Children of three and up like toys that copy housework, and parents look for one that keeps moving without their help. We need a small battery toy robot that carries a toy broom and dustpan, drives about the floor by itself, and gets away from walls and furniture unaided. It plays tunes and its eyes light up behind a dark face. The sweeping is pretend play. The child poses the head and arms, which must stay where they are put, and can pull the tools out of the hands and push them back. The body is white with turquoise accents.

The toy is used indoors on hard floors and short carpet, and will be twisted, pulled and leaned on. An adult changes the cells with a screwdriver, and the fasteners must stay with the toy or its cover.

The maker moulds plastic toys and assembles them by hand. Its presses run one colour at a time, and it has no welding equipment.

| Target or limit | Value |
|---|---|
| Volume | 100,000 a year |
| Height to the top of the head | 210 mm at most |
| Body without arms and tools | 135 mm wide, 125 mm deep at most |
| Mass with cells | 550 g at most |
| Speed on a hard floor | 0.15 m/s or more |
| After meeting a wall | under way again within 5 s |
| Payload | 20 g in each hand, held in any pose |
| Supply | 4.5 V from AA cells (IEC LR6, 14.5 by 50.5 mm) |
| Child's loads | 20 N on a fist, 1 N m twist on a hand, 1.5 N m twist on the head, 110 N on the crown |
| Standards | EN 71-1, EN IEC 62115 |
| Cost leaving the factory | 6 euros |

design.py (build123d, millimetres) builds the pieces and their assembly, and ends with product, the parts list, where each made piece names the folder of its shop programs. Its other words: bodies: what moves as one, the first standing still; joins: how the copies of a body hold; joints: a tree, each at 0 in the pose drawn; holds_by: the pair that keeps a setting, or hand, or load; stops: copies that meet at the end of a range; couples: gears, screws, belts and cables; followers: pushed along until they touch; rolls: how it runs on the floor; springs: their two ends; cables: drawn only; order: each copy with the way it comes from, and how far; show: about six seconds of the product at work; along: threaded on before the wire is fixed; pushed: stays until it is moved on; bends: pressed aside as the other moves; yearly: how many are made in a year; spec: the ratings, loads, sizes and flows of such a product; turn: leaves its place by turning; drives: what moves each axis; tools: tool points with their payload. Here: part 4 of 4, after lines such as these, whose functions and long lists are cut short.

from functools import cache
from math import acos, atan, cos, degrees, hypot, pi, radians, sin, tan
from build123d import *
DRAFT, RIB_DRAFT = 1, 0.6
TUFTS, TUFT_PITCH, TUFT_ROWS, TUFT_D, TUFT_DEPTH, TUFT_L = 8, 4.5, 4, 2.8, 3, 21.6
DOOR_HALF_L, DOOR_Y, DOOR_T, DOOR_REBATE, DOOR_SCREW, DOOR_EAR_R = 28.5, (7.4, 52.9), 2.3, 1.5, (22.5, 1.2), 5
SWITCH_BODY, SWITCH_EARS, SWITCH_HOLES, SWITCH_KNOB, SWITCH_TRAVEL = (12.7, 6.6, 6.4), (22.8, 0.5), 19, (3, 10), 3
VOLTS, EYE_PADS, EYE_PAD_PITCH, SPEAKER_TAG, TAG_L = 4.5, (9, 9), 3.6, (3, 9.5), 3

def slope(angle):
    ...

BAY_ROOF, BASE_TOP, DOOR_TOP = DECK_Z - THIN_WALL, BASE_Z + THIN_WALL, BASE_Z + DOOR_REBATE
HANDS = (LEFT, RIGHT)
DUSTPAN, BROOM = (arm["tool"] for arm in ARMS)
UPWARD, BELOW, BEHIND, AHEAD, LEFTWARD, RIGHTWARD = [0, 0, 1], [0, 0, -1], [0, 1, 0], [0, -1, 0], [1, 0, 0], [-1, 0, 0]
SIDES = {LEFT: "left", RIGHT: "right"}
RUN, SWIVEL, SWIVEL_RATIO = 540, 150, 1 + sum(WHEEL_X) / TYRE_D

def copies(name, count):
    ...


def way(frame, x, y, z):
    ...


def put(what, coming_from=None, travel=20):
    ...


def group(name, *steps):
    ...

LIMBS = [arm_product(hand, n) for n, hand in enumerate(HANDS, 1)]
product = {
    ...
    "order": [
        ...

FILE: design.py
        group("axle", put("Axle-1"), put("@free wheel", LEFTWARD, 35), put("Mitre gear-2", LEFTWARD), put("@fixed wheel", LEFTWARD)),
        group("output", put("Output shaft-1"), put("Mitre gear-1", UPWARD, 45)),
        group("motor", put(["Motor case-1", "Motor rotor-1"]), put("Motor pinion-1", AHEAD, 10), put("Motor capacitor-1", BEHIND, 10)),
        group("lever", put("Cam lever-1"), put("Roller pin-1", BELOW), put("Cam roller-1", BELOW)),
        group("drive", put("Gearbox lower-1"), put(copies("Gear pin", 2), UPWARD), put("Lever pin-1", UPWARD), put("@lever", BELOW),
              put("Lever spring-1", BELOW), put("Thrust washer-1", BELOW), put("Turret-1", BELOW), put("@output", BELOW, 50),
              put("Output gear-1", UPWARD, 30), put("Second gear-1", UPWARD), put("Crown gear-1", UPWARD), put("@motor", UPWARD),
              put("Gearbox upper-1", UPWARD), put(copies("Gearbox screw", 3), UPWARD, 30),
              {"put": ["Output clip-1"], "path": [[-4, 0, 0], [0, 0, 20]]},
              put("@axle", BELOW), put("Turret cover-1", BELOW), put(copies("Turret screw", 2), BELOW)),
        group("left bridge", put("Bridge contact-1"), put("Contact spring-1", RIGHTWARD, 10)),
        group("right bridge", put("Bridge contact-2"), put("Contact spring-2", LEFTWARD, 10)),
        group("minus contact", put("End contact-2"), put("Contact spring-3", RIGHTWARD, 10)),
        group("chassis", put("Base-1"), put("End contact-1", BELOW, 30), put("@left bridge", BELOW, 30), put("@right bridge", BELOW, 30),
              put("@minus contact", BELOW, 30), put("Cell ribbon-1", BELOW, 30), put(copies("Door nut", 2), UPWARD, 25),
              put(["Switch body-1", "Switch knob-1"], UPWARD, 30),
              put(copies("Switch screw", 2), UPWARD, 30), put(copies("Rear wheel", 2), UPWARD, 40), put("Wheel pin-1", LEFTWARD), put("Wheel pin-2", RIGHTWARD),
              put("@drive", UPWARD, 45), put([*copies("Foot screw", 2), *copies("Gearbox ear screw", 2)], UPWARD, 30),
              put("Main board-1", UPWARD), put(copies("Board screw", 2), UPWARD)),
        group("head back", put("Head back-1"), put("Neck pad-2", AHEAD, 30)),
        group("head", put("Head front-1"), put("Visor-1", AHEAD, 30), put("Light mask-1", BEHIND, 30), put(copies("Visor screw", 4), BEHIND, 35),
              put("Eye board-1", BEHIND), put("Cable clip-1", BEHIND), put(["Eye board screw-1", "Clip screw-1"], BEHIND),
              put(copies("Ear disc", 2), BEHIND, 30), put("Head cap-1", BEHIND, 30),
              put("Neck pad-1", BEHIND, 30), put("Neck-1", BEHIND, 30), put("@head back", BEHIND, 40), put(copies("Head screw", 4), BEHIND, 55)),
        *LIMBS[0]["order"], *LIMBS[1]["order"],
        group("back", put("Torso back-1"), put(copies("Detent spring", 2), AHEAD, 45), put("Speaker-1", AHEAD, 50), put("Speaker pad-1", AHEAD, 45),
              put("Speaker clamp-1", AHEAD, 45), put("Cable clip-2", AHEAD, 45), put(["Clamp screw-1", "Clip screw-2"], AHEAD, 50)),
        group("dustpan", put("Dustpan front-1"), put("Dustpan back-1", way(DUSTPAN, 0, 1, 0))),
        group("broom", put("Tuft plate-1"), *(put(tuft, way(BROOM, 0, 0, -1), 30) for tuft in copies("Tuft", 2 * TUFTS)),
              put("Broom back-1", way(BROOM, 0, 0, 1)), put("Broom handle-1", way(BROOM, 0, 0, 1))),
        put("Torso front-1"), put("Chest panel-1", AHEAD, 50), put("Apron-1", AHEAD, 30), put(copies("Panel screw", 4), BEHIND, 45),
        *(put(f"{SIDES[hand].title()} pod disc-1", [hand * slope(DRAFT), 1, 0], 50) for hand in HANDS),
        put("@left arm", BEHIND, 130), put("@right arm", BEHIND, 130), put("@head", BEHIND, 50),
        put("@back", BEHIND, 70), put([*copies("Torso screw", 4), *copies("Chest screw", 2)], BEHIND, 90),
        put("@chassis", BELOW, 70), put(copies("Base screw", 4), BELOW), *(put(cell, BELOW, 30) for cell in copies("Cell", 3)),
        put(copies("Retaining washer", 2), BELOW),
        {**put("Battery door-1", AHEAD, 3), "path": [[0, -2, 0], [0, 0, -20]], "turn": {"at": [0, DOOR_Y[1], DOOR_TOP], "axis": LEFTWARD, "angle": 6}},
        put(copies("Door screw", 2), BELOW), put("@dustpan", way(DUSTPAN, 0, 0, -1), 50), put("@broom", way(BROOM, 0, 0, -1), 60)],
    "show": [
        {"move": {"switch": SWITCH_TRAVEL}, "light": True, "seconds": 0.4},
        {"move": {"output": -RUN, "right shoulder": -45, "left shoulder": 15, "neck": -25}, "seconds": 1.5},
        {"move": {"turret": -SWIVEL, "output": -RUN - SWIVEL * SWIVEL_RATIO, "right shoulder": -15, "right wrist": 40, "right elbow": 30, "neck": 25},
         "seconds": 1},
        {"move": {"turret": 0, "output": -2.5 * RUN, "right shoulder": -45, "right wrist": -10, "right elbow": 0, "left elbow": 45, "left wrist": 25},
         "seconds": 1.5},
        {"move": {"output": -4 * RUN, "right shoulder": 0, "right wrist": 0, "left shoulder": 0, "left elbow": 0, "left wrist": 0, "neck": 0}, "seconds": 1.6}],
    # It stands on its wheels to about 10 degrees nose down, and on the pods' noses to 17.
    # The loads are a child's: 20 N on a fist against the stops, a twist of head or wrist, and 110 N on the crown.
    "spec": {"grams": 380, "volts": VOLTS, "size": [None, None, 190],
             "loads": [{"joint": joint, "newton_metres": torque} for joint, torque in
                       (("left shoulder", 1.3), ("left elbow", 0.85), ("left wrist", 1), ("neck", 1.5))] + [{"on": "Head cap-1", "newtons": 110, "way": BELOW}]},
}
